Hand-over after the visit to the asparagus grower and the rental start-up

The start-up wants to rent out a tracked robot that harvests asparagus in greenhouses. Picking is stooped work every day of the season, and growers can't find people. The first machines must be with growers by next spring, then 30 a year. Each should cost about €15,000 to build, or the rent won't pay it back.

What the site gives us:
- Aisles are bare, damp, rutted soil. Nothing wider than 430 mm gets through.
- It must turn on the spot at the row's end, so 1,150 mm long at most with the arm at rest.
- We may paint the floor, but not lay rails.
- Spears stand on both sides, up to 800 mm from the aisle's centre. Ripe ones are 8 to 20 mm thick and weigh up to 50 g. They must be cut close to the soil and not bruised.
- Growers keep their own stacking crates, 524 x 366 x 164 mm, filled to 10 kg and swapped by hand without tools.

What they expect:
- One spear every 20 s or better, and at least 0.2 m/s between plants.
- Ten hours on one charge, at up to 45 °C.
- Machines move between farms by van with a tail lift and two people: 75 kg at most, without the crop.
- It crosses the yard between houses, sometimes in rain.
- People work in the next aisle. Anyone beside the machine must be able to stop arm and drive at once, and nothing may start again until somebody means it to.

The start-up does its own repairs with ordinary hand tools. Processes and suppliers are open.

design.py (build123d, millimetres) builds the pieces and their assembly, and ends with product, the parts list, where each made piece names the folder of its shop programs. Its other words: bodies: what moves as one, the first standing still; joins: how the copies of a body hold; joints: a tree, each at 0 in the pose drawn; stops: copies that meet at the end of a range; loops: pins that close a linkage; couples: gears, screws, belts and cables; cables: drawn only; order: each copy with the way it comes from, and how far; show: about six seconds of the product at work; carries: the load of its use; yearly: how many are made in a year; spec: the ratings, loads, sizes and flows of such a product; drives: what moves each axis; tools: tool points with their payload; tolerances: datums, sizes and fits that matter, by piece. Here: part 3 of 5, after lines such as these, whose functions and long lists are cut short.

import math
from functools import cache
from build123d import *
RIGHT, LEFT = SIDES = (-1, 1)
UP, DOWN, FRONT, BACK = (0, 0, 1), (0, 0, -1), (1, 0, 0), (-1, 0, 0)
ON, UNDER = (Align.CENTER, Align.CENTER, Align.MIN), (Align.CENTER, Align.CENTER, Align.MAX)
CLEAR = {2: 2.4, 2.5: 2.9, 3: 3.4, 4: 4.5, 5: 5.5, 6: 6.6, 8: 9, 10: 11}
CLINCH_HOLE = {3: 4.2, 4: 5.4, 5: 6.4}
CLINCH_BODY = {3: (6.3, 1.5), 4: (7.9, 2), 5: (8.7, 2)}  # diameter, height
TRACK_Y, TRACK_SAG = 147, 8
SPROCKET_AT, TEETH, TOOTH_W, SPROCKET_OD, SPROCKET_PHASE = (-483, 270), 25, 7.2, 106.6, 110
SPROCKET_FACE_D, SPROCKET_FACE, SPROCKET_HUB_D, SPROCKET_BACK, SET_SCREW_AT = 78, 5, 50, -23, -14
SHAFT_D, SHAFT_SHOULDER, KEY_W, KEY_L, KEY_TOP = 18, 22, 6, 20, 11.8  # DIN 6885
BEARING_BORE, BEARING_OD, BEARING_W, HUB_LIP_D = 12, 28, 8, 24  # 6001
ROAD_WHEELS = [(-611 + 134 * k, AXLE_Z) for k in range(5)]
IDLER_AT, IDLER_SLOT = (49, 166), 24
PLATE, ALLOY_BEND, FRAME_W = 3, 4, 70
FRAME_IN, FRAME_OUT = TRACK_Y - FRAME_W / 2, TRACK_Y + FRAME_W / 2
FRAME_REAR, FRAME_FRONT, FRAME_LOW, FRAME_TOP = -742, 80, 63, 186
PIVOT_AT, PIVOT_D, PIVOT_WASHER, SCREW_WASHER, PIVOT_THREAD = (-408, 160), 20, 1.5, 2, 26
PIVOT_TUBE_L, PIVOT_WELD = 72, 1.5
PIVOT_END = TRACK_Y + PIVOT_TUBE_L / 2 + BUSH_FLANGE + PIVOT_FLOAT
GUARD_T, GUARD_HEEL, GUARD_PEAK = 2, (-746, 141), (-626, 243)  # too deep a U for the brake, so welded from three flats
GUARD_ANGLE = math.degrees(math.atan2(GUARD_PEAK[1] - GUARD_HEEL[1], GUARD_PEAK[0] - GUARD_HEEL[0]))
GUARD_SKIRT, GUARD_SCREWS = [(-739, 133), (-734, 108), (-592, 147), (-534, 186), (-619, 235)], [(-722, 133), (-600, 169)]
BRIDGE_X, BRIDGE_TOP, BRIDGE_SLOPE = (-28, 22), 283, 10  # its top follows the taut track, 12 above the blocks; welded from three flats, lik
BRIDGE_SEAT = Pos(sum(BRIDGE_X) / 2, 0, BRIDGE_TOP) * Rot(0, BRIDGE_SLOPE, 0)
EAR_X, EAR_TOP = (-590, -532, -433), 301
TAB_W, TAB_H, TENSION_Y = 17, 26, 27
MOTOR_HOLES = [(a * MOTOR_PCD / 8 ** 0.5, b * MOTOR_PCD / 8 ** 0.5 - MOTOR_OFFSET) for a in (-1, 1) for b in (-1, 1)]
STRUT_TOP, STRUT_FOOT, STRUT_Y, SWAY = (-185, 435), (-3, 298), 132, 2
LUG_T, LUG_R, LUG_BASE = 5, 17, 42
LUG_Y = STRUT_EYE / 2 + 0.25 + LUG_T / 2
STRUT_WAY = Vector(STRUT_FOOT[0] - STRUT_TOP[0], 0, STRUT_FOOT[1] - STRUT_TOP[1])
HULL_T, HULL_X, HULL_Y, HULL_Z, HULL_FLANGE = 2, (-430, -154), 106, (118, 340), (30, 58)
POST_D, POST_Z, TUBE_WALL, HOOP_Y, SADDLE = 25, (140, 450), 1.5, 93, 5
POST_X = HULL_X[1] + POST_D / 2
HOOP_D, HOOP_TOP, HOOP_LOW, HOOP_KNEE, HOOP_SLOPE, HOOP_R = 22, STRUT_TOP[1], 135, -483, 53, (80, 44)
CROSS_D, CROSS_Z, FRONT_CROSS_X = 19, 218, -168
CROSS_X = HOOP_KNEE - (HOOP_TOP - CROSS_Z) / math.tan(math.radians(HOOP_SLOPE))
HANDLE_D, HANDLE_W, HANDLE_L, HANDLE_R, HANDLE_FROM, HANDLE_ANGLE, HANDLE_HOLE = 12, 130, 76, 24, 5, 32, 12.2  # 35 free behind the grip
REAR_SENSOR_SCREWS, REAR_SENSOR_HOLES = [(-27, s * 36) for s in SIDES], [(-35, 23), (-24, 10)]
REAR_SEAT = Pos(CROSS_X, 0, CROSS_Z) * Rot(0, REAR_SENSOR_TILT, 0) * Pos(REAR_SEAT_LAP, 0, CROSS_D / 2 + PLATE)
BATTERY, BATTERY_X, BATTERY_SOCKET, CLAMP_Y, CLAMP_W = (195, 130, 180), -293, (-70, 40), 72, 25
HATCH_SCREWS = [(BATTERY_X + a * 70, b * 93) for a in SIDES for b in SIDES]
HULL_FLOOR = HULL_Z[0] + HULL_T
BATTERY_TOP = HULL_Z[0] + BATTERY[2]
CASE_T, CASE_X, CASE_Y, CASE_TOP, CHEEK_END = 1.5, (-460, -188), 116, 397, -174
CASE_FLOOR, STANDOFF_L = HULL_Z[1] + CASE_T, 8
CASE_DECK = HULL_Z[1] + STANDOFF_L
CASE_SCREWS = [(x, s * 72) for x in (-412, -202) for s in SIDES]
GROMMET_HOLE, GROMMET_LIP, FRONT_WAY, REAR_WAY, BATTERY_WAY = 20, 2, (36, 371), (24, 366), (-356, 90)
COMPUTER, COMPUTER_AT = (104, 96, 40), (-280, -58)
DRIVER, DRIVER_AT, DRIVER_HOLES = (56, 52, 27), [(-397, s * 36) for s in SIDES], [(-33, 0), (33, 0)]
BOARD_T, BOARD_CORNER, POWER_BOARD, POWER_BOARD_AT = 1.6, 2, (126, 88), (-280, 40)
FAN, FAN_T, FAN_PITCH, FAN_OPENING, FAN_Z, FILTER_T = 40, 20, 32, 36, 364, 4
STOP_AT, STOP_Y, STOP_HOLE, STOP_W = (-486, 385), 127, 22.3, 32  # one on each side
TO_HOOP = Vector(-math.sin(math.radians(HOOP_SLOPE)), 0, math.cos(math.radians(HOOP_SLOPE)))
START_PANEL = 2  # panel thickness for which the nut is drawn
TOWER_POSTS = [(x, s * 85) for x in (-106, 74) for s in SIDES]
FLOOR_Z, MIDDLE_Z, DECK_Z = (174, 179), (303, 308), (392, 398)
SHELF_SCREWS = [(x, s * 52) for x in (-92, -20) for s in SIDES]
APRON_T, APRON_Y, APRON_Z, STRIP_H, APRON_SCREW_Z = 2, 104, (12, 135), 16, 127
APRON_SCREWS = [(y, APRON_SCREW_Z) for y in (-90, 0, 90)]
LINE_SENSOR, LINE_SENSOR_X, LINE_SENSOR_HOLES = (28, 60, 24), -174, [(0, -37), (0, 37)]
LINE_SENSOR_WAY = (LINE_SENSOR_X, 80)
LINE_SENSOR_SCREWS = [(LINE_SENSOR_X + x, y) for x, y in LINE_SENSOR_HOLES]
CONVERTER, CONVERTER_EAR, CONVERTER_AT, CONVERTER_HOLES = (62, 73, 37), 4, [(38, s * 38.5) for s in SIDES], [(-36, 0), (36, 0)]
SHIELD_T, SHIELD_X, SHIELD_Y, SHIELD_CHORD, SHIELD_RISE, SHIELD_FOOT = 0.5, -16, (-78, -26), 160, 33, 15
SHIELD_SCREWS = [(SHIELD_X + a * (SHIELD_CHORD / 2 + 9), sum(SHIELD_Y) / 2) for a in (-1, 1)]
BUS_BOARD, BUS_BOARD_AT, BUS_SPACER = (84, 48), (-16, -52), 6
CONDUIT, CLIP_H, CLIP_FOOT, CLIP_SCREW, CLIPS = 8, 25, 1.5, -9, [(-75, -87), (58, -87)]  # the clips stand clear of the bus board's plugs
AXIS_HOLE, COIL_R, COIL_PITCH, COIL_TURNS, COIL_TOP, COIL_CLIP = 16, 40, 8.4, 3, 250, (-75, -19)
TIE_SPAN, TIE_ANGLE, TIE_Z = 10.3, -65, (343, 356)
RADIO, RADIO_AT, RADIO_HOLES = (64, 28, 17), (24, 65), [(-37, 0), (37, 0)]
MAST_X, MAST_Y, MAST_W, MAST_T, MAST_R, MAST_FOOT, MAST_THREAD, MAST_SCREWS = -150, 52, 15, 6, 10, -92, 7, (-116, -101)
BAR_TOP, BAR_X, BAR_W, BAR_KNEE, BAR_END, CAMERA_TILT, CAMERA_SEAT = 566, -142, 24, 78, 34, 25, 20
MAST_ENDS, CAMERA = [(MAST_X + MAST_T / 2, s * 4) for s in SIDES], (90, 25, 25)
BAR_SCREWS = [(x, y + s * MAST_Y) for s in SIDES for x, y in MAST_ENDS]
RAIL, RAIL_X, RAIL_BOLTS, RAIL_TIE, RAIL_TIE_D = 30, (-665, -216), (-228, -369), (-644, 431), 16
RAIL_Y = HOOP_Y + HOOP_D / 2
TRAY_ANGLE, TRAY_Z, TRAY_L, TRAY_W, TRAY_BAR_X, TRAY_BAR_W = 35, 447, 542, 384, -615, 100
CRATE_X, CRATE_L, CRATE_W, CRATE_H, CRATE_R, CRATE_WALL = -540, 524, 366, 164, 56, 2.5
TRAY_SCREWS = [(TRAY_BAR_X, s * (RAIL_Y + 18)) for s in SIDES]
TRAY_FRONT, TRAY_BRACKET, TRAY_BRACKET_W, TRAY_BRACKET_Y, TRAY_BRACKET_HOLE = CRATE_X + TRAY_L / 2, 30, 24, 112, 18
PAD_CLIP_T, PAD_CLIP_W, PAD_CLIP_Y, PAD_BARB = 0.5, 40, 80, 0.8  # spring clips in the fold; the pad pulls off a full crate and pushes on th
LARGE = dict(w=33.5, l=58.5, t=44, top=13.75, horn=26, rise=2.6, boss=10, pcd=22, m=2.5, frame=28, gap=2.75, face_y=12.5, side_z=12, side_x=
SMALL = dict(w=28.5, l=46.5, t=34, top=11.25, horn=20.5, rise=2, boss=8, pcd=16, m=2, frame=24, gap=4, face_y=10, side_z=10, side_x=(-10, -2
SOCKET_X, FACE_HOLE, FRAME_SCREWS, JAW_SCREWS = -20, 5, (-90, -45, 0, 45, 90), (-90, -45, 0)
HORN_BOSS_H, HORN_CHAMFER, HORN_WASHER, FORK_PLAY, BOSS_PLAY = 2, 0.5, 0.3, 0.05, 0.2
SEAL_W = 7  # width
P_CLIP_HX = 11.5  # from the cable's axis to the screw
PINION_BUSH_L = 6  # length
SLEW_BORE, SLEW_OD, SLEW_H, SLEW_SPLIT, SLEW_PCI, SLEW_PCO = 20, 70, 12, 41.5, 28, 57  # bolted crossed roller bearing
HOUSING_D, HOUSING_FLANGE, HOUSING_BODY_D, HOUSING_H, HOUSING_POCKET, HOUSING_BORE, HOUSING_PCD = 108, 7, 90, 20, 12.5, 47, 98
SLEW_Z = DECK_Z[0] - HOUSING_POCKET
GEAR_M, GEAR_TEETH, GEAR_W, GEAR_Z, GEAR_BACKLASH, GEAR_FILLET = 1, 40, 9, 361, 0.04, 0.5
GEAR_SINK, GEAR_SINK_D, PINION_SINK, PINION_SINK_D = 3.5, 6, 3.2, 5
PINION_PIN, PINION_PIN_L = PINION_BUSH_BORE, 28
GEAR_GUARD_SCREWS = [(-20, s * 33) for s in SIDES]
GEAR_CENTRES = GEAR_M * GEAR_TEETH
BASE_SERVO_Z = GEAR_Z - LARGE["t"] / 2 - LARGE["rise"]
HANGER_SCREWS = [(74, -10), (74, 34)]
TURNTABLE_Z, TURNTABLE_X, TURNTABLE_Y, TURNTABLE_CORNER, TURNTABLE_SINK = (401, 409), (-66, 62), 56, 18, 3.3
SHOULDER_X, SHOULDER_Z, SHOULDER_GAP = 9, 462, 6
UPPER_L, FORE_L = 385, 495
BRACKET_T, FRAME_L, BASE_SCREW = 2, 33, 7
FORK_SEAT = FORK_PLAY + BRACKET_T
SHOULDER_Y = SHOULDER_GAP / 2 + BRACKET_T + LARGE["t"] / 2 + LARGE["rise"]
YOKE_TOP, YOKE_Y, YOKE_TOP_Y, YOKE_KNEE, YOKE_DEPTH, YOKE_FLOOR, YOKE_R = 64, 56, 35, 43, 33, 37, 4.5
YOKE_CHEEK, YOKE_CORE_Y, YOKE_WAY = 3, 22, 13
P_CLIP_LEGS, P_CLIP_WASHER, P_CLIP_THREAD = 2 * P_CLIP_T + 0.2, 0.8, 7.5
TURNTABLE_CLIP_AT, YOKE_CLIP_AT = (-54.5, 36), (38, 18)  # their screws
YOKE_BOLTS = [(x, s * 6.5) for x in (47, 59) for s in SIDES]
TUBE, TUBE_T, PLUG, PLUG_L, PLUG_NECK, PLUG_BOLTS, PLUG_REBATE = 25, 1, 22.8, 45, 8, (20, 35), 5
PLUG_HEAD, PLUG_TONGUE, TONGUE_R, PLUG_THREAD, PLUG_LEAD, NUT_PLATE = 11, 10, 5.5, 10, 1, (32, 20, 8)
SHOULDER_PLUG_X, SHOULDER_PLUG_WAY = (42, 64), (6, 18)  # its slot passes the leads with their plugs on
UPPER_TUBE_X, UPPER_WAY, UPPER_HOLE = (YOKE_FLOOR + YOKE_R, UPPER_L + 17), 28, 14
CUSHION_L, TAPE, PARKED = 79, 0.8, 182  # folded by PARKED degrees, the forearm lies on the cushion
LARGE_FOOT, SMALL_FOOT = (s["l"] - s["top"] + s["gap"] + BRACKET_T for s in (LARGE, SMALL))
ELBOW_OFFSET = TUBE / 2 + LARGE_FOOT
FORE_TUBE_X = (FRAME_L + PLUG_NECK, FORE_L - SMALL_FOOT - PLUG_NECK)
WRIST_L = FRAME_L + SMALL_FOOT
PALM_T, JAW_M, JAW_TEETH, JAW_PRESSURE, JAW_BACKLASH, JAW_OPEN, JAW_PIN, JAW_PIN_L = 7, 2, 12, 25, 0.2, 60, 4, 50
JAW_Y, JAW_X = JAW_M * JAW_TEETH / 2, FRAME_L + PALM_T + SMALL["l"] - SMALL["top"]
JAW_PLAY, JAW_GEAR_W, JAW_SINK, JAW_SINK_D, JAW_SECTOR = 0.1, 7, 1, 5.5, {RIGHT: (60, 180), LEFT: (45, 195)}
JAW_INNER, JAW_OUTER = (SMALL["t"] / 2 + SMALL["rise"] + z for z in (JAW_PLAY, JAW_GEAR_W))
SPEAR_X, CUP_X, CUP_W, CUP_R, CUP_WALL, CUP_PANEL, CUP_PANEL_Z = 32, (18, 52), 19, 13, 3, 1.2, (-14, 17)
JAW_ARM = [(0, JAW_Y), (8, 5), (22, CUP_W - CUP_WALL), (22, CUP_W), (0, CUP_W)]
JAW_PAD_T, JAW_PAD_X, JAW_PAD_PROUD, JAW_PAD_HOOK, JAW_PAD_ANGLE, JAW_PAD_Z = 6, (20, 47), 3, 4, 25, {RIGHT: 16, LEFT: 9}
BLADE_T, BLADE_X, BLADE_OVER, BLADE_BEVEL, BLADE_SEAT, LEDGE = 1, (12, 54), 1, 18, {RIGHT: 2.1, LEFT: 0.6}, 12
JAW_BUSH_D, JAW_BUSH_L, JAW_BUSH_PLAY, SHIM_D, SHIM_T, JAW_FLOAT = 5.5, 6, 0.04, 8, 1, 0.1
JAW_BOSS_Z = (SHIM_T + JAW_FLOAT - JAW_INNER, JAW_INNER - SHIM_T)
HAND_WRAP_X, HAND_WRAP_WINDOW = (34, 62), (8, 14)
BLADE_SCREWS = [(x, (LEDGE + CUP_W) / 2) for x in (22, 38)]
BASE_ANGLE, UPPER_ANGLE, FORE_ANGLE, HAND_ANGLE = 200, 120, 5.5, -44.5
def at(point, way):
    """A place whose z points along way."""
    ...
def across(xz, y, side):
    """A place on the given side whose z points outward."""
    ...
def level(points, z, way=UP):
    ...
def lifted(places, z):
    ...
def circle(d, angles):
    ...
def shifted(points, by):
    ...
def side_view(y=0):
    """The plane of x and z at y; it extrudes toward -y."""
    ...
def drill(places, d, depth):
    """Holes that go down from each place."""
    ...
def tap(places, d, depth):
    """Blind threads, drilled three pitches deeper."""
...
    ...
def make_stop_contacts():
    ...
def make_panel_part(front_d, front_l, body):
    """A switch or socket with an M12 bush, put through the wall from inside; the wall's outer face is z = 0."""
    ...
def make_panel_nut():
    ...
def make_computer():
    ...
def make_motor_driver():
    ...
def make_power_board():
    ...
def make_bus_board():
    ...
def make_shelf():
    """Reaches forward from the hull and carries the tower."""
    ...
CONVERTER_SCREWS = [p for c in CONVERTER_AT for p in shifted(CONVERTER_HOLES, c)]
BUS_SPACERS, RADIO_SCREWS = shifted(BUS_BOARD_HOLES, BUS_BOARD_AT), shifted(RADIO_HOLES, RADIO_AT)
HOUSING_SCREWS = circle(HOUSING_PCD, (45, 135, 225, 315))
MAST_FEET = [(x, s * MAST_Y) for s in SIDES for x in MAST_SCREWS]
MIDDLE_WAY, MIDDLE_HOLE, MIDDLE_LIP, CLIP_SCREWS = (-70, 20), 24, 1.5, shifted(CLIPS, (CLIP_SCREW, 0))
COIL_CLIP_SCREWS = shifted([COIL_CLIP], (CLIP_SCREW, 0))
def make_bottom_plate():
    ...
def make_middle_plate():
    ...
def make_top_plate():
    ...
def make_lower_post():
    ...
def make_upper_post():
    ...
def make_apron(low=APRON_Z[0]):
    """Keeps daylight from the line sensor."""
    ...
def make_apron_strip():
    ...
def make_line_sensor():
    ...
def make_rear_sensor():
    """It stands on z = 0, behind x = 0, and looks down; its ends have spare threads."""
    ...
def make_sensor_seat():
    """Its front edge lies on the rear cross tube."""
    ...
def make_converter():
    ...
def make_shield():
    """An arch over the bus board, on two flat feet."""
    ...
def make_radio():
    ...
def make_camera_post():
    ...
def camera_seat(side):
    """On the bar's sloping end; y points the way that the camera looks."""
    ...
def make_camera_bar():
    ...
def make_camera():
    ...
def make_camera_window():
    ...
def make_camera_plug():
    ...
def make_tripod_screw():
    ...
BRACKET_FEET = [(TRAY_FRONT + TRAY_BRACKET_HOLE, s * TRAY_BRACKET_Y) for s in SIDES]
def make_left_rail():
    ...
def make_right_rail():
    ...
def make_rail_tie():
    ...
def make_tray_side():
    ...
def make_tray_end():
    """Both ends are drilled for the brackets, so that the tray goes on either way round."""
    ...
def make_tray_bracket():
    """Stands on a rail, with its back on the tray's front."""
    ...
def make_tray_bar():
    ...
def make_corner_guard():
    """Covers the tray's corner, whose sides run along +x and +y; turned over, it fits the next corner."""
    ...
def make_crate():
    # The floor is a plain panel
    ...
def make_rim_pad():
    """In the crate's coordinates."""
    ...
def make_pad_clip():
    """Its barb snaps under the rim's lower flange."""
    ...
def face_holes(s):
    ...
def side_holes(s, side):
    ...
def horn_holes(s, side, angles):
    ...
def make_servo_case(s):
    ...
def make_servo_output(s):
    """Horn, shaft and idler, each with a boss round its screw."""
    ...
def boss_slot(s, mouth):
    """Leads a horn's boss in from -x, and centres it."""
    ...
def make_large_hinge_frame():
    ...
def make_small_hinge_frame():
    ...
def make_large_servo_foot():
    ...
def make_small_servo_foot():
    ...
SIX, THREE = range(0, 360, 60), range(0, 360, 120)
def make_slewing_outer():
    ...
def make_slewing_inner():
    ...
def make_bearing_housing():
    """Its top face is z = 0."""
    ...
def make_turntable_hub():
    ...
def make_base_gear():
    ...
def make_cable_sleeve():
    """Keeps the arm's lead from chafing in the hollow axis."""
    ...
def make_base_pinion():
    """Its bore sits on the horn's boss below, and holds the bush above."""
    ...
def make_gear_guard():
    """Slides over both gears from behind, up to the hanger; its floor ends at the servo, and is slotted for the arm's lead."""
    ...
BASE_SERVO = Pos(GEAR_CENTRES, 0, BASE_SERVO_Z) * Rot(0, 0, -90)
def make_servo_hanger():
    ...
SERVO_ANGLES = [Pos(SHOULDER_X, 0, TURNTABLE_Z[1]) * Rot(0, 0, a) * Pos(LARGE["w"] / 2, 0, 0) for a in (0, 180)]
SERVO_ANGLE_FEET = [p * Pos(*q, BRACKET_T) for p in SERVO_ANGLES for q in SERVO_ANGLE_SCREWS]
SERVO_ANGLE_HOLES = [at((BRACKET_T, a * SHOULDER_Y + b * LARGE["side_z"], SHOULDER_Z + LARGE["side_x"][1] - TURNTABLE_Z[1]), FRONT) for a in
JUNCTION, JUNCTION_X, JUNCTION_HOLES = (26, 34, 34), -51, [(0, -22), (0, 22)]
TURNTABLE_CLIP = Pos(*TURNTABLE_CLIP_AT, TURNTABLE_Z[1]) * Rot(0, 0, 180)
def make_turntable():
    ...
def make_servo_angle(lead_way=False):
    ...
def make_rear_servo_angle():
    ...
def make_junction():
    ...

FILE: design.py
# Arm

YOKE_SCREWS = [at((YOKE_FLOOR, a * SHOULDER_Y, b * BASE_SCREW), FRONT) for a in SIDES for b in SIDES]
YOKE_SLOT, YOKE_POCKET, YOKE_CLIP = TUBE + 0.2, YOKE_DEPTH - 2 * YOKE_CHEEK, Pos(*YOKE_CLIP_AT, YOKE_DEPTH / 2)


def yoke_outline():
    return [(FRAME_L, -YOKE_Y), (YOKE_KNEE, -YOKE_Y), (YOKE_TOP, -YOKE_TOP_Y), (YOKE_TOP, YOKE_TOP_Y), (YOKE_KNEE, YOKE_Y), (FRAME_L, YOKE_Y)]


def make_yoke():
    """Joins the shoulder's two hinge frames; the upper tube lies in its slot, and to each side of that it is an open channel."""
    with BuildPart() as yoke:
        extrude(outline(yoke_outline()), amount=YOKE_DEPTH / 2, both=True)
        with BuildSketch(Plane.XY.offset(-TUBE / 2)):
            with Locations((YOKE_FLOOR, 0)):
                RectangleRounded(YOKE_TOP, YOKE_SLOT, YOKE_R, align=(Align.MIN, Align.CENTER))
        extrude(amount=YOKE_DEPTH, mode=Mode.SUBTRACT)
        with BuildSketch(Plane.YZ.offset(YOKE_FLOOR)):
            with GridLocations(2 * YOKE_CORE_Y + YOKE_Y, 0, 2, 1):
                RectangleRounded(YOKE_Y, YOKE_POCKET, YOKE_R)
        extrude(amount=YOKE_TOP - YOKE_FLOOR, mode=Mode.SUBTRACT)
        drill([(*p, 0) for p in YOKE_BOLTS], CLEAR[4], YOKE_DEPTH)
        drill(YOKE_SCREWS, CLEAR[4], YOKE_FLOOR - FRAME_L)
        tap([YOKE_CLIP], 4, P_CLIP_THREAD)
        drill([at((FRAME_L, 0, 0), BACK)], YOKE_WAY, YOKE_FLOOR - FRAME_L)  # way for the bus lead
    return yoke.part


def tube_section():
    with BuildSketch() as section:
        Rectangle(TUBE, TUBE)
        Rectangle(TUBE - 2 * TUBE_T, TUBE - 2 * TUBE_T, mode=Mode.SUBTRACT)
    return section.sketch


def make_upper_arm_tube():
    with BuildPart() as tube:
        extrude(Plane.YZ.offset(UPPER_TUBE_X[0]) * tube_section(), amount=UPPER_TUBE_X[1] - UPPER_TUBE_X[0])
        drill([(*p, TUBE / 2) for p in YOKE_BOLTS], CLEAR[4], TUBE)
        drill([at((UPPER_L + a * BASE_SCREW, 0, -TUBE / 2), DOWN) for a in SIDES], CLEAR[4], TUBE_T)
        drill([at((UPPER_L - UPPER_WAY, 0, -TUBE / 2), DOWN)], UPPER_HOLE, TUBE_T)  # way for the bus lead
    return tube.part


FORE_BOLTS = [x for b in PLUG_BOLTS for x in (FRAME_L + b, FORE_L - SMALL_FOOT - b)]


def make_forearm_tube():
    with BuildPart() as tube:
        extrude(Plane.YZ.offset(FORE_TUBE_X[0]) * tube_section(), amount=FORE_TUBE_X[1] - FORE_TUBE_X[0])
        drill([(x, 0, TUBE / 2) for x in FORE_BOLTS], CLEAR[4], TUBE)
    return tube.part


def plug_section():
    """Square, with a rebate for the bus lead along both upper edges."""
    a, b = PLUG / 2, PLUG / 2 - PLUG_REBATE
    return Plane.YZ * outline([(-a, -a), (a, -a), (a, b), (b, b), (b, a), (-b, a), (-b, b), (-a, b)])


def tongue_outline():
    """The head enters the tube as a pilot; the tongue fills it under the bolts."""
    a, b = PLUG / 2, PLUG_TONGUE / 2
    with BuildSketch() as plan:
        Polygon((0, -a), (PLUG_HEAD, -a), (PLUG_HEAD, -b), (PLUG_L, -b), (PLUG_L, b), (PLUG_HEAD, b), (PLUG_HEAD, a), (0, a), align=None)
        fillet([v for v in plan.vertices() if abs(v.X - PLUG_HEAD) < 0.01 and abs(v.Y) < a - 1], TONGUE_R)
    return plan.sketch


def make_forearm_plug():
    with BuildPart() as plug:
        extrude(plug_section(), amount=PLUG_L)
        extrude(tongue_outline(), amount=PLUG, both=True, mode=Mode.INTERSECT)
        chamfer(plug.faces().sort_by(Axis.X)[-1].edges().filter_by(Axis.Y), PLUG_LEAD)
        drill([(x, 0, PLUG / 2) for x in PLUG_BOLTS], CLEAR[4], PLUG)
        tap([at((0, 0, a * BASE_SCREW), BACK) for a in SIDES], 4, PLUG_THREAD)
    return plug.part


def make_shoulder_plug():
    """Fills the upper tube under the yoke's bolts; the mouths of its slot are flared for the cords."""
    (width, depth), half = SHOULDER_PLUG_WAY, PLUG / 2
    with BuildPart() as plug:
        block(SHOULDER_PLUG_X, (-half, half), (-half, half))
        chamfer(plug.edges().filter_by(Axis.Z), PLUG_LEAD)
        drill([(*p, half) for p in YOKE_BOLTS], CLEAR[4], PLUG)
        block(SHOULDER_PLUG_X, (-width / 2, width / 2), (half - depth, half), Mode.SUBTRACT)
        chamfer(plug.edges().filter_by(Axis.Z).filter_by(lambda e: abs(e.center().Y) <= width / 2 + 0.01 and e.length == depth), PLUG_LEAD)
    return plug.part


def make_elbow_nut_plate():
    with BuildPart() as plate:
        Box(*NUT_PLATE, align=ON)
        drill([(a * BASE_SCREW, 0, NUT_PLATE[2]) for a in SIDES], 4, NUT_PLATE[2])
    return plate.part


def make_cushion():
    """The folded forearm rests on it."""
    with BuildPart() as cushion:
        Box(CUSHION_L, TUBE, TUBE, align=(Align.MIN, Align.CENTER, Align.MAX))
    return cushion.part


def make_upper_wrap():
    with BuildPart() as wrap:
        with BuildSketch(Plane.YZ):
            with Locations((0, -TUBE / 2)):
                RectangleRounded(TUBE + 2 * TAPE, 2 * TUBE + 2 * TAPE, TAPE)
                Rectangle(TUBE, 2 * TUBE, mode=Mode.SUBTRACT)
        extrude(amount=CUSHION_L)
    return wrap.part


def make_forearm_wrap():
    """Tape over a tube's end, with its bolts' heads and nuts; x runs from the plug's outer face."""
    def side(grow):
        with BuildSketch(side_view()) as shape:
            with Locations((PLUG_NECK - 1 + grow, 0)):
                Rectangle(PLUG_L - PLUG_NECK + 2 - 2 * grow, TUBE + 2 * TAPE * grow, align=(Align.MIN, Align.CENTER))
            for x in PLUG_BOLTS:
                for z, high, top in ((TUBE / 2, 2.3, 3), (-TUBE / 2, -5.1, 4.2)):
                    lift = high + math.copysign(TAPE * grow, high)
                    Polygon((x - 6.4 - grow, z), (x - top - grow / 2, z + lift), (x + top + grow / 2, z + lift), (x + 6.4 + grow, z), align=None)
        return shape.sketch

    with BuildPart() as wrap:
        extrude(side(1), amount=TUBE / 2 + TAPE, both=True)
        extrude(side(0), amount=TUBE / 2, both=True, mode=Mode.SUBTRACT)
    return wrap.part

# Hand

GRIP_SERVO = Pos(JAW_X, -JAW_Y, 0)
PALM_SIDE, PALM_EDGE = SMALL["w"] / 2 - JAW_Y, JAW_Y + 6
PALM_INSERTS = [at((FRAME_L, a * BASE_SCREW, 0), BACK) for a in SIDES]


def make_palm():
    """Carries the grip servo on one side and the second jaw's pin on the other."""
    z = SMALL["t"] / 2
    with BuildPart() as palm:
        block((FRAME_L, FRAME_L + PALM_T), (-JAW_Y - SMALL["w"] / 2, PALM_EDGE), (-z, z))
        block((FRAME_L, JAW_X), (PALM_SIDE, PALM_EDGE), (-z, z))
        with Locations((JAW_X, JAW_Y, sum(JAW_BOSS_Z) / 2)):
            Cylinder(PALM_EDGE - JAW_Y, JAW_BOSS_Z[1] - JAW_BOSS_Z[0])
            Hole(JAW_PIN / 2 + 0.05)
        drill(PALM_INSERTS, 5, 6.5)
        screws = [GRIP_SERVO * p for p in side_holes(SMALL, LEFT)]
        drill([p * Pos(0, 0, 4) for p in screws], CLEAR[2.5], 4)
        drill([p * Pos(0, 0, 20) for p in screws], 5.5, 16)
    return palm.part


def make_hand_wrap():
    """Tape round the palm and the grip servo, cut out at the servo's socket."""
    right = -JAW_Y - SMALL["w"] / 2
    with BuildPart() as wrap:
        with BuildSketch(Plane.YZ.offset(HAND_WRAP_X[0])):
            with Locations(((right + PALM_EDGE) / 2, 0)):
                RectangleRounded(PALM_EDGE - right + 2 * TAPE, SMALL["t"] + 2 * TAPE, TAPE)
                Rectangle(PALM_EDGE - right, SMALL["t"], mode=Mode.SUBTRACT)
        extrude(amount=HAND_WRAP_X[1] - HAND_WRAP_X[0])
        with BuildSketch(side_view(right)):
            with Locations((JAW_X + SOCKET_X, 0)):
                RectangleRounded(*HAND_WRAP_WINDOW, 1)
        extrude(amount=TAPE, mode=Mode.SUBTRACT)
    return wrap.part


def on_jaw(side, points):
    """From an outline's x and y to the jaw's own coordinates, whose z is its pivot."""
    return [(x, side * (y - JAW_Y)) for x, y in points]


def cup_outline(side, grow, rear=CUP_X[0], parting=0):
    """Round at its front outer corner."""
    front, back = CUP_X[1] + grow, CUP_W + grow
    corners = on_jaw(side, [(rear, parting), (front, parting), (front, back), (rear, back)])
    with BuildSketch() as cup:
        Polygon(*corners, align=None)
        fillet(cup.vertices().sort_by_distance(corners[2])[0], CUP_R + grow)
    return cup.sketch


def jaw_gear(side):
    """Teeth where the jaws mesh, and a hub for the rest of the round."""
    first, last = JAW_SECTOR[side]
    sector = outline([(0, 0), *circle(4 * JAW_Y, [-side * (first + (last - first) * k / 3) for k in range(4)])])
    with BuildSketch() as teeth:
        add(Rot(0, 0, 180 / JAW_TEETH * (side == RIGHT)) * spur_gear(JAW_M, JAW_TEETH, JAW_BACKLASH, 0.9, 1.15, JAW_PRESSURE))
        add(sector, mode=Mode.INTERSECT)
    with BuildSketch() as gear:
        Circle(JAW_Y)
        add(sector, mode=Mode.SUBTRACT)
        add(teeth.sketch)
    return gear.sketch


def make_jaw(side):
    """A fork with a gear on each leg carries a hooked wall, which is open toward the palm; the blade is screwed under its ledge."""
    top, low, (z0, z1) = JAW_OUTER, -JAW_OUTER - BLADE_SEAT[side], CUP_PANEL_Z
    with BuildPart() as jaw:
        extrude(Pos(0, 0, -top) * cup_outline(side, 0), amount=2 * top, dir=UP)
        extrude(Pos(0, 0, z0) * cup_outline(side, CUP_PANEL, CUP_X[0] + CUP_WALL, CUP_WALL), amount=z1 - z0, dir=UP)
        extrude(cup_outline(side, -CUP_WALL), amount=top, both=True, mode=Mode.SUBTRACT)
        with BuildSketch(Plane.XY.offset(low)):
            add(cup_outline(side, 0))
            Polygon(*on_jaw(side, [(BLADE_X[0], 0), (CUP_X[1], 0), (CUP_X[1], LEDGE), (BLADE_X[0], LEDGE)]), align=None, mode=Mode.SUBTRACT)
        extrude(amount=-JAW_INNER - low)
        for z in (-top, JAW_INNER):
            for shape in (jaw_gear(side), outline(on_jaw(side, JAW_ARM))):
                extrude(Pos(0, 0, z) * shape, amount=top - JAW_INNER, dir=UP)
        drill(level(on_jaw(side, BLADE_SCREWS), low, DOWN), 1.7, 6.5)
        if side == RIGHT:
            screws = lifted([p for s in SIDES for p in horn_holes(SMALL, s, JAW_SCREWS)], JAW_GEAR_W)
            drill(screws, CLEAR[2], JAW_GEAR_W)
            drill(screws, JAW_SINK_D, JAW_SINK)
            extrude(boss_slot(SMALL, JAW_Y + JAW_M), amount=JAW_INNER + HORN_BOSS_H, both=True, mode=Mode.SUBTRACT)
        else:
            drill([(0, 0, top)], JAW_BUSH_D, 2 * top)
    return jaw.part


def make_right_jaw():
    return make_jaw(RIGHT)


def make_left_jaw():
    return make_jaw(LEFT)


def make_jaw_pad():
    """In the right jaw's coordinates; turned over, it fits the left."""
    (rear, tip), face, hook = JAW_PAD_X, -JAW_PAD_PROUD, -JAW_PAD_PROUD - JAW_PAD_HOOK
    knee = tip - JAW_PAD_HOOK / math.tan(math.radians(JAW_PAD_ANGLE))
    with BuildPart() as pad:
        with BuildSketch():
            add(cup_outline(RIGHT, -CUP_WALL, rear, 2))
            Polygon(*on_jaw(RIGHT, [(rear, 2), (CUP_X[1] - CUP_WALL, 2), (tip, hook), (knee, face), (rear, face)]), align=None)
        extrude(amount=JAW_PAD_T / 2, both=True)
    return pad.part


def make_blade():
    """In the right jaw's coordinates, with its flat face up; turned over, it fits the left."""
    (heel, tip), edge = BLADE_X, JAW_Y + BLADE_OVER
    with BuildPart() as blade:
        extrude(outline(on_jaw(RIGHT, [(heel, -BLADE_OVER), (heel, CUP_W), (tip - 10, CUP_W), (tip, 6), (tip, -BLADE_OVER)])), amount=BLADE_T, dir=DOWN)
        back = edge - BLADE_T / math.tan(math.radians(BLADE_BEVEL))
        extrude(Plane.YZ * outline([(edge, 0), (edge, -BLADE_T), (back, -BLADE_T)]), amount=tip, dir=FRONT, mode=Mode.SUBTRACT)
        drill(on_jaw(RIGHT, BLADE_SCREWS), CLEAR[2], BLADE_T)
    return blade.part


# Where the links stand

BASE = Rot(0, 0, BASE_ANGLE)
UPPER = BASE * Pos(SHOULDER_X, 0, SHOULDER_Z) * Rot(0, -UPPER_ANGLE, 0)
FORE = UPPER * Pos(UPPER_L, 0, -ELBOW_OFFSET) * Rot(0, UPPER_ANGLE - FORE_ANGLE, 0)
WRIST = FORE * Pos(FORE_L, 0, 0) * Rot(0, FORE_ANGLE - HAND_ANGLE, 0)
HAND = WRIST * Pos(WRIST_L, 0, 0)
JAWS = [HAND * Pos(JAW_X, s * JAW_Y, 0) for s in SIDES]
PITCHED = Rot(90, 0, 0)  # lays a servo's axis along y
SHOULDER_SERVOS = [BASE * Pos(SHOULDER_X, s * SHOULDER_Y, SHOULDER_Z) * Rot(0, -90, 0) * Rot(-90 * s, 0, 0) for s in SIDES]
ELBOW_SERVO = UPPER * Pos(UPPER_L, 0, -ELBOW_OFFSET) * Rot(0, 90, 0) * PITCHED
PITCH_SERVO = FORE * Pos(FORE_L, 0, 0) * PITCHED
YAW_SERVO = WRIST * Pos(WRIST_L, 0, 0)
LARGE_FRAMES = [*[UPPER * Pos(0, s * SHOULDER_Y, 0) * Rot(-90 * s, 0, 0) for s in SIDES], FORE * PITCHED]
SMALL_FRAMES = [WRIST * PITCHED, HAND]
PINION = Pos(GEAR_CENTRES, 0, 0) * Rot(0, 0, 180 - BASE_ANGLE + 180 / GEAR_TEETH)
CORD_CLIPS = [BASE * TURNTABLE_CLIP, UPPER * YOKE_CLIP]
FORE_PLUGS = [FORE * Pos(FRAME_L, 0, 0), FORE * Pos(FORE_L - SMALL_FOOT, 0, 0) * Rot(0, 0, 180)]

WHEELS = [across(p, TRACK_Y, s) for s in SIDES for p in (*ROAD_WHEELS, IDLER_AT)]
ROAD, IDLERS = WHEELS[:5] + WHEELS[6:11], WHEELS[5::6]
FLIP = Rot(180, 0, 0)
GUARD_SEATS = [Pos(0, s * TRACK_Y, 0) * across(p, FRAME_W / 2, a) for s in SIDES for a in SIDES for p in GUARD_SCREWS]
MOTORS = [Pos(SPROCKET_AT[0], s * FRAME_IN, SPROCKET_AT[1]) * Rot(0, 0, 90 + 90 * s) * Rot(90, 0, 0) for s in SIDES]
SPROCKETS = [m * Rot(0, 0, 90 + s * (90 - SPROCKET_PHASE)) * Pos(0, 0, TRACK_Y - FRAME_IN) for m, s in zip(MOTORS, SIDES)]
STRUTS = [Pos(STRUT_TOP[0], s * STRUT_Y, STRUT_TOP[1]) * Rot(0, math.degrees(math.atan2(STRUT_WAY.X, STRUT_WAY.Z)), 0) for s in SIDES]
STOPS = [Location(Plane((STOP_AT[0], s * STOP_Y, STOP_AT[1]), x_dir=TO_HOOP, z_dir=(0, s, 0))) for s in SIDES]
CAMERAS = [camera_seat(s) for s in SIDES]
TRAY = Pos(CRATE_X, 0, TRAY_Z)
CRATE = TRAY * Pos(0, 0, PLATE)
CORNERS = [TRAY * Pos(a * TRAY_L / 2, b * TRAY_W / 2, TRAY_ANGLE / 2) * Rot(90 + 90 * b, 90 + 90 * a, 0) for a in SIDES for b in SIDES]
BRACKET_BACKS = [at((TRAY_FRONT, y, TRAY_Z + TRAY_BRACKET_HOLE), FRONT) for x, y in BRACKET_FEET]


def put(piece, places):
    return [place * piece for place in places]


if __name__ == "__main__":
    assembly = Compound(children=[
        # Track units
        make_right_side_plate(),  # Right side plate-1
        make_left_side_plate(),  # Left side plate-1
        *put(make_inner_plate(), [Pos(0, s * (FRAME_IN + PLATE / 2), 0) for s in SIDES]),  # Inner plate
        *put(make_motor_rib(), [Pos(EAR_X[2] - PLATE / 2, s * (FRAME_IN + PLATE), FRAME_TOP) * Rot(0, 0, 90 - 90 * s) for s in SIDES]),  # Motor rib
        *put(make_bridge(), [Pos(0, s * TRACK_Y, 0) * BRIDGE_SEAT for s in SIDES]),  # Bridge
        *put(make_bridge_leg(), [Pos(0, s * (TRACK_Y + a * (FRAME_W - PLATE) / 2), 0) for s in SIDES for a in SIDES]),  # Bridge leg
        *put(make_strut_lug(), [Pos(STRUT_FOOT[0], s * (STRUT_Y + a * LUG_Y), STRUT_FOOT[1]) * Rot(0, BRIDGE_SLOPE, 0) for s in SIDES for a in SIDES]),  # Strut lug
        *put(make_tensioner_tab(), [Pos(FRAME_FRONT, s * (TRACK_Y + a * TENSION_Y), IDLER_AT[1]) * Rot(90 - 90 * s * a, 0, 0) for s in SIDES for a in SIDES]),  # Tensioner tab
        *put(make_guard_cheek(), [Pos(0, s * TRACK_Y + a * (FRAME_W + GUARD_T) / 2, 0) for s in SIDES for a in SIDES]),  # Guard cheek
        *put(make_guard_top(), [Pos(GUARD_HEEL[0], s * TRACK_Y, GUARD_HEEL[1]) * Rot(0, -GUARD_ANGLE, 0) for s in SIDES]),  # Guard top
        *put(make_clinch_nut(5), [p * Pos(0, 0, -PLATE) * FLIP for p in GUARD_SEATS]),  # Guard nut
        *put(make_button_screw(5, 8), lifted(GUARD_SEATS, GUARD_T)),  # Guard screw
        *put(make_wheel_hub(), WHEELS),  # Wheel hub
        *put(make_wheel_tyre(), WHEELS),  # Wheel tyre
        *put(make_ring(17.1, BEARING_OD, 0, BEARING_W), [w * Pos(0, 0, z) for w in WHEELS for z in (-BEARING_W, 0)]),  # Wheel bearing outer ring
        *put(make_ring(BEARING_BORE, 17.05, 0, BEARING_W), [w * Pos(0, 0, z) for w in WHEELS for z in (-BEARING_W, 0)]),  # Wheel bearing inner ring
        *put(make_circlip(), lifted(WHEELS, BEARING_W)),  # Wheel circlip
        *put(make_axle_sleeve(), [p for w in ROAD for p in (w * FLIP, w)]),  # Axle sleeve
        *put(make_idler_sleeve(), [p for w in IDLERS for p in (w * FLIP, w)]),  # Idler sleeve
        *put(make_hex_bolt(8, 80), lifted([w * FLIP for w in WHEELS], FRAME_W / 2)),  # Wheel bolt
        *put(make_flange_nut(), lifted(WHEELS, FRAME_W / 2)),  # Wheel nut
        *put(make_hex_bolt(5, 50), [at((IDLER_AT[0] + 55, s * (TRACK_Y + a * TENSION_Y), IDLER_AT[1]), FRONT) for s in SIDES for a in SIDES]),  # Tensioner screw, thread lock
        *put(make_nut(5, True), [at((FRAME_FRONT + PLATE, s * (TRACK_Y + a * TENSION_Y), IDLER_AT[1]), FRONT) for s in SIDES for a in SIDES]),  # Tensioner nut
        *put(make_gearmotor(), MOTORS),  # Track gearmotor
        *put(make_gearmotor_shaft(), lifted(SPROCKETS, FRAME_IN - TRACK_Y)),  # Track gearmotor shaft
        *put(make_cap_screw(8, 16), [m * Pos(*p, PLATE) for m in MOTORS for p in MOTOR_HOLES]),  # Gearmotor screw, thread lock
        *put(make_key(), [p * Pos(KEY_TOP - 0.3 - KEY_W, 0, SET_SCREW_AT + 4) * Rot(0, 90, 0) for p in SPROCKETS]),  # Sprocket key
        *put(make_sprocket(), SPROCKETS),  # Sprocket
        *put(make_rod(6, 12, True), [p * at((KEY_TOP - 0.3 + 12, 0, SET_SCREW_AT), FRONT) for p in SPROCKETS]),  # Sprocket set screw
        *put(make_track(), [Pos(0, s * TRACK_Y, 0) * Rot(90, 0, 0) for s in SIDES]),  # Track
        *put(make_pivot_tube(), [across(PIVOT_AT, TRACK_Y, s) for s in SIDES]),  # Pivot tube
        *put(make_pivot_bush(), [Pos(0, s * TRACK_Y, 0) * across(PIVOT_AT, PIVOT_TUBE_L / 2, a) for s in SIDES for a in SIDES]),  # Pivot bush
        *put(make_strut_tube(), STRUTS),  # Gas strut tube
        *put(make_strut_rod(), STRUTS),  # Gas strut rod
        *put(make_cap_screw(8, 35), [across(STRUT_FOOT, STRUT_Y + LUG_Y + LUG_T / 2, s) for s in SIDES]),  # Strut bolt
        *put(make_nut(8, True), [across(STRUT_FOOT, STRUT_Y - LUG_Y - LUG_T / 2, s) * FLIP for s in SIDES]),  # Strut nut
        # Hull
        make_hull_floor(),  # Hull floor-1
        make_hull_front(),  # Hull front-1
        *put(make_hull_side(), [Pos(0, s * (HULL_Y - HULL_T / 2), 0) for s in SIDES]),  # Hull side
        across(PIVOT_AT, 0, LEFT) * make_pivot_axle(),  # Pivot axle-1
        *put(make_ring(10.5, 40, 0, PIVOT_WASHER), [across(PIVOT_AT, PIVOT_END, s) for s in SIDES]),  # Pivot washer
        *put(make_ring(10.5, 20, 0, SCREW_WASHER), [across(PIVOT_AT, PIVOT_END + PIVOT_WASHER, s) for s in SIDES]),  # Pivot screw washer
        *put(make_cap_screw(10, 25, low=True), [across(PIVOT_AT, PIVOT_END + PIVOT_WASHER + SCREW_WASHER, s) for s in SIDES]),  # Pivot screw
        *put(make_post(), [Pos(POST_X, s * HOOP_Y, POST_Z[0]) for s in SIDES]),  # Post
        *put(make_post_cap(), [at((POST_X, s * HOOP_Y, z), out) for z, out in zip(POST_Z, (DOWN, UP)) for s in SIDES]),  # Post cap
        *put(make_hoop(), [Pos(0, s * HOOP_Y, 0) for s in SIDES]),  # Hoop
        Pos(FRONT_CROSS_X, 0, HOOP_TOP) * make_cross_tube(),  # Cross tube-1
        Pos(CROSS_X, 0, CROSS_Z) * Rot(0, -HOOP_SLOPE, 0) * make_rear_cross_tube(),  # Rear cross tube-1
        Pos(CROSS_X, 0, CROSS_Z) * Rot(0, HANDLE_ANGLE - 90, 0) * make_handle(),  # Handle-1
        REAR_SEAT * make_sensor_seat(),  # Sensor seat-1
        *put(make_strut_boss(), [across(STRUT_TOP, RAIL_Y, s) for s in SIDES]),  # Strut boss
        *put(make_rail_bush(), [across((x, HOOP_TOP), RAIL_Y, s) for s in SIDES for x in RAIL_BOLTS]),  # Rail bush
        *put(make_ring(6.4, 18, 0, 1.6), [across(STRUT_TOP, RAIL_Y + boss_profile()[0][1], s) for s in SIDES]),  # Strut washer
        *put(make_cap_screw(6, 12), [across(STRUT_TOP, RAIL_Y + boss_profile()[0][1] + 1.6, s) for s in SIDES]),  # Strut screw
        make_shelf(),  # Shelf-1
        *put(make_clinch_nut(5), level(SHELF_SCREWS, FLOOR_Z[0] - PLATE, DOWN)),  # Shelf nut
        *put(make_clinch_nut(4), level(CASE_SCREWS, HULL_Z[1] - HULL_T, DOWN) + level(LINE_SENSOR_SCREWS, HULL_FLOOR) + [at((HULL_X[1] - HULL_T, *p), BACK) for p in APRON_SCREWS]),  # Hull nut
        Pos(*LINE_SENSOR_WAY, HULL_FLOOR) * make_grommet(GROMMET_HOLE, HULL_T),  # Hull grommet-1
        *put(make_clinch_nut(5), level(HATCH_SCREWS, HULL_FLOOR)),  # Hatch nut
        Pos(BATTERY_X, 0, HULL_Z[0]) * make_battery_hatch(),  # Battery hatch-1
        *put(make_button_screw(5, 8), level(HATCH_SCREWS, HULL_Z[0] - HULL_T, DOWN)),  # Hatch screw
        *put(make_clinch_nut(5), level([(BATTERY_X, s * CLAMP_Y) for s in SIDES], HULL_Z[0] - HULL_T, DOWN)),  # Battery rod nut
        Pos(BATTERY_X, 0, HULL_Z[0]) * make_battery(),  # Battery-1
        *put(make_rod(5, 195), level([(BATTERY_X, s * CLAMP_Y) for s in SIDES], BATTERY_TOP + 11)),  # Battery rod
        Pos(BATTERY_X, 0, BATTERY_TOP) * make_battery_clamp(),  # Battery clamp-1
        *put(make_nut(5), level([(BATTERY_X, s * CLAMP_Y) for s in SIDES], BATTERY_TOP + PLATE)),  # Battery nut
        # Electronics case
        make_case(),  # Case-1
        *put(make_stop_bracket(), STOPS),  # Stop bracket
        *put(make_ring(3, CLINCH_HOLE[3], 0, STANDOFF_L), level(CASE_STANDOFFS, HULL_Z[1])),  # Case standoff
        *put(make_clinch_nut(4), [p * Pos(0, 0, -CASE_T) * FLIP for p in COVER_SEATS] + PEG_SEATS),  # Cover nut
        *put(make_grommet(), GROMMETS),  # Grommet
        Pos(*POWER_BOARD_AT, CASE_DECK) * make_power_board(),  # Power board-1
        Pos(*COMPUTER_AT, CASE_DECK) * make_computer(),  # Computer-1
        *put(make_motor_driver(), level(DRIVER_AT, CASE_DECK)),  # Motor driver
        *put(make_cap_screw(3, 6), level(CASE_STANDOFFS[:4], CASE_DECK + BOARD_T) + level(CASE_STANDOFFS[4:], CASE_DECK + 2)),  # Electronics screw
        SWITCH_SEAT * make_panel_part(5, 26, (30, 18, 24)),  # Main switch-1
        SOCKET_SEAT * make_panel_part(10, 13, (16, 16, 14)),  # Charging socket-1
        SOCKET_SEAT * Pos(0, 0, 8.5) * make_socket_cap(),  # Socket cap-1
        START_SEAT * make_start_body(),  # Start button body-1
        START_SEAT * make_start_button(),  # Start button-1
        START_SEAT * Pos(0, 0, START_PANEL - CASE_T) * make_start_nut(),  # Start button nut-1
        *put(make_panel_nut(), [SWITCH_SEAT, SOCKET_SEAT]),  # Panel nut
        FAN_SEAT * Pos(0, 0, -CASE_T) * make_fan(),  # Fan-1
        FAN_SEAT * make_fan_filter(),  # Fan filter-1
        *put(make_button_screw(3, 30), lifted(FAN_SCREWS, FILTER_T)),  # Fan screw
        *put(make_nut(3), [p * Pos(0, 0, -CASE_T - FAN_T) * FLIP for p in FAN_SCREWS]),  # Fan nut
        *put(make_cap_screw(4, 8), level(CASE_SCREWS, CASE_FLOOR)),  # Case screw, thread lock
        make_cover(),  # Cover-1
        *put(make_button_screw(4, 8), lifted(COVER_SEATS, CASE_T) + lifted(PEG_SEATS, CLINCH_BODY[4][1])),  # Cover screw
        *put(make_stop_body(), STOPS),  # Emergency stop body
        *put(make_stop_head(), STOPS),  # Emergency stop button
        *put(make_ring(22, 29, -PLATE - 6, -PLATE), STOPS),  # Emergency stop nut
        *put(make_stop_contacts(), STOPS),  # Emergency stop contacts
        # Tower
        Pos(0, 0, FLOOR_Z[0]) * make_bottom_plate(),  # Bottom plate-1
        Pos(0, 0, MIDDLE_Z[0]) * make_middle_plate(),  # Middle plate-1
        Pos(0, 0, DECK_Z[0]) * make_top_plate(),  # Top plate-1
        *put(make_lower_post(), level(TOWER_POSTS, FLOOR_Z[1])),  # Lower post
        *put(make_upper_post(), level(TOWER_POSTS, MIDDLE_Z[1])),  # Upper post
        *put(make_rod(5, 25), level(TOWER_POSTS, MIDDLE_Z[1] + 10)),  # Post stud
        *put(make_cap_screw(5, 16), level(TOWER_POSTS, FLOOR_Z[0], DOWN) + level(TOWER_POSTS, DECK_Z[1])),  # Post screw
        *put(make_cap_screw(5, 10), level(SHELF_SCREWS, FLOOR_Z[1])),  # Shelf screw
        Pos(HULL_X[1], 0, 0) * make_apron(),  # Apron-1
        Pos(HULL_X[1] + APRON_T, 0, 0) * make_apron_strip(),  # Apron strip-1
        *put(make_button_screw(4, 10), [at((HULL_X[1] + 2 * APRON_T, *p), FRONT) for p in APRON_SCREWS]),  # Apron screw
        Pos(LINE_SENSOR_X, 0, HULL_Z[0]) * FLIP * make_line_sensor(),  # Line sensor-1
        *put(make_cap_screw(4, 8), level(LINE_SENSOR_SCREWS, HULL_Z[0] - 3, DOWN)),  # Line sensor screw, nylon patch
        REAR_SEAT * make_rear_sensor(),  # Rear line sensor-1
        *put(make_cap_screw(4, 10), [REAR_SEAT * p for p in level(REAR_SENSOR_SCREWS, -PLATE, DOWN)]),  # Rear sensor screw
        *put(make_converter(), level(CONVERTER_AT, FLOOR_Z[1])),  # Converter
        *put(make_button_screw(4, 8), level(CONVERTER_SCREWS, FLOOR_Z[1] + CONVERTER_EAR)),  # Converter screw, thread lock
        *put(make_board_spacer(), level(BUS_SPACERS, MIDDLE_Z[1])),  # Board spacer
        Pos(*BUS_BOARD_AT, MIDDLE_Z[1] + BUS_SPACER) * make_bus_board(),  # Bus board-1
        Pos(SHIELD_X, sum(SHIELD_Y) / 2, MIDDLE_Z[1]) * make_shield(),  # Shield-1
        Pos(*RADIO_AT, MIDDLE_Z[1]) * make_radio(),  # Radio-1
        Pos(*MIDDLE_WAY, MIDDLE_Z[1]) * make_grommet(MIDDLE_HOLE, MIDDLE_Z[1] - MIDDLE_Z[0], MIDDLE_LIP),  # Tower grommet-1
        Pos(0, 0, MIDDLE_Z[1]) * make_grommet(AXIS_HOLE, MIDDLE_Z[1] - MIDDLE_Z[0]),  # Axis grommet-1
        *put(make_cable_clip(), level(CLIPS, MIDDLE_Z[1]) + level([COIL_CLIP], FLOOR_Z[1])),  # Cable clip
        *put(make_cap_screw(3, 6), level(COIL_CLIP_SCREWS, FLOOR_Z[1] + CLIP_FOOT)),  # Coil clip screw, nylon patch
        *put(make_cable_tie(), [Pos(*TOWER_POSTS[3], z) * Rot(0, 0, TIE_ANGLE) for z in TIE_Z]),  # Cable tie
        *put(make_cap_screw(3, 6), [
            *level(BUS_SPACERS, MIDDLE_Z[1] + BUS_SPACER + BOARD_T), *level(SHIELD_SCREWS, MIDDLE_Z[1] + SHIELD_T),
            *level(RADIO_SCREWS, MIDDLE_Z[1] + 2), *level(CLIP_SCREWS, MIDDLE_Z[1] + CLIP_FOOT)]),  # Middle plate screw
        *put(make_camera_post(), [Pos(0, s * MAST_Y, 0) for s in SIDES]),  # Camera post
        make_camera_bar(),  # Camera bar-1
        *put(make_cap_screw(4, 12), level(MAST_FEET, DECK_Z[1] + MAST_T)),  # Camera post screw
        *put(make_cap_screw(3, 8), level(BAR_SCREWS, BAR_TOP)),  # Camera bar screw
        *put(make_camera(), CAMERAS),  # Depth camera

        *put(make_camera_window(), CAMERAS),  # Camera window
        *put(make_camera_plug(), [c * Pos(CAMERA[0] / 2, -2, CAMERA[2] / 2) for c in CAMERAS]),  # Camera plug
        *put(make_tripod_screw(), lifted([c * FLIP for c in CAMERAS], PLATE)),  # Camera screw
        # Tray and crate
        Pos(0, -RAIL_Y, TRAY_Z) * make_right_rail(),  # Right rail-1
        Pos(0, RAIL_Y, TRAY_Z) * make_left_rail(),  # Left rail-1
        *put(make_button_screw(5, 30), [across((x, HOOP_TOP), RAIL_Y + PLATE, s) for s in SIDES for x in RAIL_BOLTS]),  # Rail bolt
        *put(make_nut(5), [
            *[across((x, HOOP_TOP), RAIL_Y - HOOP_D, s) * FLIP for s in SIDES for x in RAIL_BOLTS], *level(TRAY_SCREWS, TRAY_Z - PLATE, DOWN),
            *level(BRACKET_FEET, TRAY_Z + PLATE), *lifted(BRACKET_BACKS, PLATE)]),  # Rail nut
        across(RAIL_TIE, 0, LEFT) * make_rail_tie(),  # Rail tie-1
        *put(make_button_screw(5, 12), [
            *[across(RAIL_TIE, RAIL_Y + PLATE, s) for s in SIDES], *level(TRAY_SCREWS, TRAY_Z + PLATE),
            *level(BRACKET_FEET, TRAY_Z - PLATE, DOWN), *lifted([p * FLIP for p in BRACKET_BACKS], PLATE)]),  # Tray screw, thread lock
        *put(make_tray_side(), [TRAY * Rot(0, 0, a) * Pos(0, -TRAY_W / 2, 0) for a in (0, 180)]),  # Tray side
        *put(make_tray_end(), [TRAY * Rot(0, 0, a) * Pos(0, -TRAY_L / 2, 0) for a in (90, 270)]),  # Tray end
        Pos(TRAY_BAR_X, 0, TRAY_Z) * make_tray_bar(),  # Tray bar-1
        *put(make_tray_bracket(), [Pos(TRAY_FRONT, y, TRAY_Z) for x, y in BRACKET_FEET]),  # Tray bracket
        *put(make_corner_guard(), CORNERS),  # Corner guard
        CRATE * make_crate(),  # Crate-1
        CRATE * make_rim_pad(),  # Rim pad-1
        *put(make_pad_clip(), [CRATE * Pos(0, s * PAD_CLIP_Y, 0) for s in SIDES]),  # Pad clip
        # Arm base
        Pos(0, 0, DECK_Z[0]) * make_bearing_housing(),  # Bearing housing-1
        Pos(GEAR_CENTRES, 0, DECK_Z[0] - PINION_PIN_L) * make_dowel(PINION_PIN, PINION_PIN_L),  # Pinion pin-1
        Pos(0, 0, DECK_Z[0] + SEAL_W) * FLIP * make_base_seal(),  # Base seal-1
        make_gear_guard(),  # Gear guard-1
        *put(make_cap_screw(3, 8), level(GEAR_GUARD_SCREWS, DECK_Z[0] - HOUSING_H - PLATE, DOWN)),  # Gear guard screw, nylon patch
        *put(make_cap_screw(4, 12), level(HOUSING_SCREWS, DECK_Z[0] - HOUSING_FLANGE, DOWN)),  # Housing screw
        Pos(0, 0, SLEW_Z) * make_slewing_outer(),  # Slewing bearing outer ring-1
        BASE * Pos(0, 0, SLEW_Z) * make_slewing_inner(),  # Slewing bearing inner ring-1
        *put(make_cap_screw(3, 14), level(circle(SLEW_PCO, SIX), SLEW_Z + SLEW_H - 3.3)),  # Slewing bearing screw
        BASE * Pos(0, 0, GEAR_Z) * make_base_gear(),  # Base gear-1
        PINION * Pos(0, 0, GEAR_Z) * make_base_pinion(),  # Base pinion-1
        PINION * Pos(0, 0, GEAR_Z + GEAR_W - PINION_BUSH_L) * make_pinion_bush(),  # Pinion bush-1
        *put(make_cap_screw(2.5, 8), [PINION * p for p in level(circle(LARGE["pcd"], range(0, 360, 45)), GEAR_Z + GEAR_W - PINION_SINK)]),  # Pinion screw
        make_servo_hanger(),  # Servo hanger-1
        *put(make_cap_screw(4, 8), level(HANGER_SCREWS, DECK_Z[0] - PLATE, DOWN)),  # Hanger screw
        BASE * Pos(0, 0, TURNTABLE_Z[0]) * FLIP * make_turntable_hub(),  # Turntable hub-1
        BASE * Pos(0, 0, TURNTABLE_Z[0]) * make_turntable(),  # Turntable-1
        BASE * Pos(0, 0, GEAR_Z) * make_cable_sleeve(),  # Cable sleeve-1
        *put(make_cap_screw(3, 20), [BASE * p for p in level(circle(SLEW_PCI, THREE), GEAR_Z + GEAR_SINK, DOWN) + level(circle(SLEW_PCI, SIX), TURNTABLE_Z[1] - TURNTABLE_SINK)]),  # Hub screw
        BASE * SERVO_ANGLES[0] * make_servo_angle(),  # Servo angle-1
        BASE * SERVO_ANGLES[1] * make_rear_servo_angle(),  # Rear servo angle-1
        *put(make_cap_screw(4, 8), [BASE * p for p in SERVO_ANGLE_FEET]),  # Servo angle screw
        BASE * Pos(JUNCTION_X, 0, TURNTABLE_Z[1]) * make_junction(),  # Bus junction-1
        *put(make_cap_screw(3, 6), [BASE * p for p in level(shifted(JUNCTION_HOLES, (JUNCTION_X, 0)), TURNTABLE_Z[1] + 2)]),  # Junction screw
        # Arm
        *put(make_servo_case(LARGE), [BASE_SERVO, *SHOULDER_SERVOS, ELBOW_SERVO]),  # Large servo
        *put(make_servo_output(LARGE), [PINION * Pos(0, 0, BASE_SERVO_Z), *LARGE_FRAMES]),  # Large servo horn
        *put(make_servo_case(SMALL), [PITCH_SERVO, YAW_SERVO, JAWS[0]]),  # Small servo
        *put(make_servo_output(SMALL), [*SMALL_FRAMES, JAWS[0]]),  # Small servo horn
        *put(make_large_hinge_frame(), LARGE_FRAMES),  # Large hinge frame
        *put(make_small_hinge_frame(), SMALL_FRAMES),  # Small hinge frame
        *put(make_cap_screw(2.5, 4), lifted([f * p for f in LARGE_FRAMES for s in SIDES for p in horn_holes(LARGE, s, FRAME_SCREWS)], FORK_SEAT)),  # Large horn screw
        *put(make_washer_screw(4), lifted([f * p for f in SMALL_FRAMES for s in SIDES for p in horn_holes(SMALL, s, FRAME_SCREWS)], FORK_SEAT)),  # Small horn screw
        ELBOW_SERVO * make_large_servo_foot(),  # Large servo foot-1
        *put(make_small_servo_foot(), [PITCH_SERVO, YAW_SERVO]),  # Small servo foot
        *put(make_cap_screw(2.5, 6), [
            *lifted([BASE_SERVO * p for p in side_holes(LARGE, LEFT)], PLATE),
            *[BASE * a * p for a in SERVO_ANGLES for p in SERVO_ANGLE_HOLES],
            *lifted([ELBOW_SERVO * p for p in face_holes(LARGE)] + [s * p for s in (PITCH_SERVO, YAW_SERVO) for p in face_holes(SMALL)], FORK_SEAT)]),  # Servo screw
        UPPER * make_yoke(),  # Yoke-1
        *put(make_cap_screw(4, 12), [UPPER * p for p in YOKE_SCREWS]),  # Yoke screw
        UPPER * make_upper_arm_tube(),  # Upper arm tube-1
        *put(make_button_screw(4, 35), [UPPER * p for p in level(YOKE_BOLTS, -YOKE_DEPTH / 2, DOWN)]),  # Yoke bolt
        UPPER * Pos(YOKE_TOP + 0.5, 0, -TUBE / 2) * make_cushion(),  # Cushion-1
        UPPER * Pos(YOKE_TOP + 0.5, 0, 0) * make_upper_wrap(),  # Upper arm wrap-1
        UPPER * make_shoulder_plug(),  # Shoulder plug-1
        UPPER * at((UPPER_L - UPPER_WAY, 0, -TUBE / 2), DOWN) * make_grommet(UPPER_HOLE, TUBE_T),  # Elbow grommet-1
        UPPER * Pos(UPPER_L, 0, TUBE_T - TUBE / 2) * make_elbow_nut_plate(),  # Elbow nut plate-1
        *put(make_button_screw(4, 10), [UPPER * at((UPPER_L + a * BASE_SCREW, 0, -TUBE / 2 - BRACKET_T), DOWN) for a in SIDES]),  # Elbow screw
        FORE * make_forearm_tube(),  # Forearm tube-1
        *put(make_forearm_plug(), FORE_PLUGS),  # Forearm plug
        *put(make_button_screw(4, 30), [FORE * Pos(x, 0, TUBE / 2) for x in FORE_BOLTS]),  # Forearm bolt
        *put(make_forearm_wrap(), FORE_PLUGS),  # Forearm wrap
        *put(make_button_screw(4, 10), [p * at((-BRACKET_T, 0, a * BASE_SCREW), BACK) for p in FORE_PLUGS for a in SIDES]),  # Plug screw
        *put(make_button_screw(4, 8), [WRIST * at((FRAME_L + BRACKET_T, 0, a * BASE_SCREW), FRONT) for a in SIDES] + lifted([HAND * p for p in PALM_INSERTS], BRACKET_T)),  # Wrist screw
        *put(make_nut(4), [
            *[UPPER * p * Pos(0, 0, FRAME_L - BRACKET_T - YOKE_FLOOR) * FLIP for p in YOKE_SCREWS],
            *[UPPER * p for p in level(YOKE_BOLTS, TUBE / 2)],
            *[FORE * at((x, 0, -TUBE / 2), DOWN) for x in FORE_BOLTS],
            *[WRIST * at((FRAME_L - BRACKET_T, 0, a * BASE_SCREW), BACK) for a in SIDES]]),  # Arm nut
        *put(make_p_clip_band(), [clip * Pos(-P_CLIP_HX, 0, 0) for clip in CORD_CLIPS]),  # Cord clip
        *put(make_ring(4.3, 9, 0, P_CLIP_WASHER), lifted(CORD_CLIPS, P_CLIP_LEGS)),  # Cord clip washer
        *put(make_button_screw(4, 10), lifted(CORD_CLIPS, P_CLIP_LEGS + P_CLIP_WASHER)),  # Cord clip screw, nylon patch
        # Hand
        HAND * make_palm(),  # Palm-1
        *put(make_ring(4, 5, -6, 0), [HAND * p for p in PALM_INSERTS]),  # Palm insert
        *put(make_cap_screw(2.5, 8), lifted([JAWS[0] * p for p in side_holes(SMALL, LEFT)], 4)),  # Palm screw
        HAND * make_hand_wrap(),  # Hand wrap-1
        *put(make_ring(JAW_PIN + 0.1, SHIM_D, 0, SHIM_T), [JAWS[1] * Pos(0, 0, z) for z in (JAW_BOSS_Z[0] - SHIM_T, JAW_BOSS_Z[1])]),  # Jaw shim
        JAWS[0] * make_right_jaw(),  # Right jaw-1
        JAWS[1] * make_left_jaw(),  # Left jaw-1
        *put(make_ring(JAW_PIN + JAW_BUSH_PLAY, JAW_BUSH_D + JAW_BUSH_PLAY, -JAW_BUSH_L, 0), [JAWS[1] * at((0, 0, s * JAW_OUTER), (0, 0, s)) for s in SIDES]),  # Jaw bush
        JAWS[1] * Pos(0, 0, -JAW_PIN_L / 2) * make_dowel(JAW_PIN, JAW_PIN_L),  # Jaw pin-1
        *put(make_washer_screw(8), lifted([JAWS[0] * p for s in SIDES for p in horn_holes(SMALL, s, JAW_SCREWS)], JAW_GEAR_W - JAW_SINK)),  # Jaw screw
        *put(make_jaw_pad(), [jaw * Pos(0, 0, a * JAW_PAD_Z[s]) * Rot(90 + 90 * s, 0, 0) for s, jaw in zip(SIDES, JAWS) for a in SIDES]),  # Jaw pad
        *put(make_blade(), [JAWS[0] * Pos(0, 0, -JAW_OUTER - BLADE_SEAT[RIGHT]), JAWS[1] * Pos(0, 0, -JAW_OUTER - BLADE_SEAT[LEFT] - BLADE_T) * FLIP]),  # Blade
        *put(make_tapping_screw(), [jaw * p for s, jaw in zip(SIDES, JAWS) for p in level(on_jaw(s, BLADE_SCREWS), -JAW_OUTER - BLADE_SEAT[s] - BLADE_T, DOWN)]),  # Blade screw
    ])


def spot(place, *point):
    return list((place * Pos(*point)).position) if point else list(place.position)


def way(place, direction):
    return list((place * Pos(direction)).position - place.position)
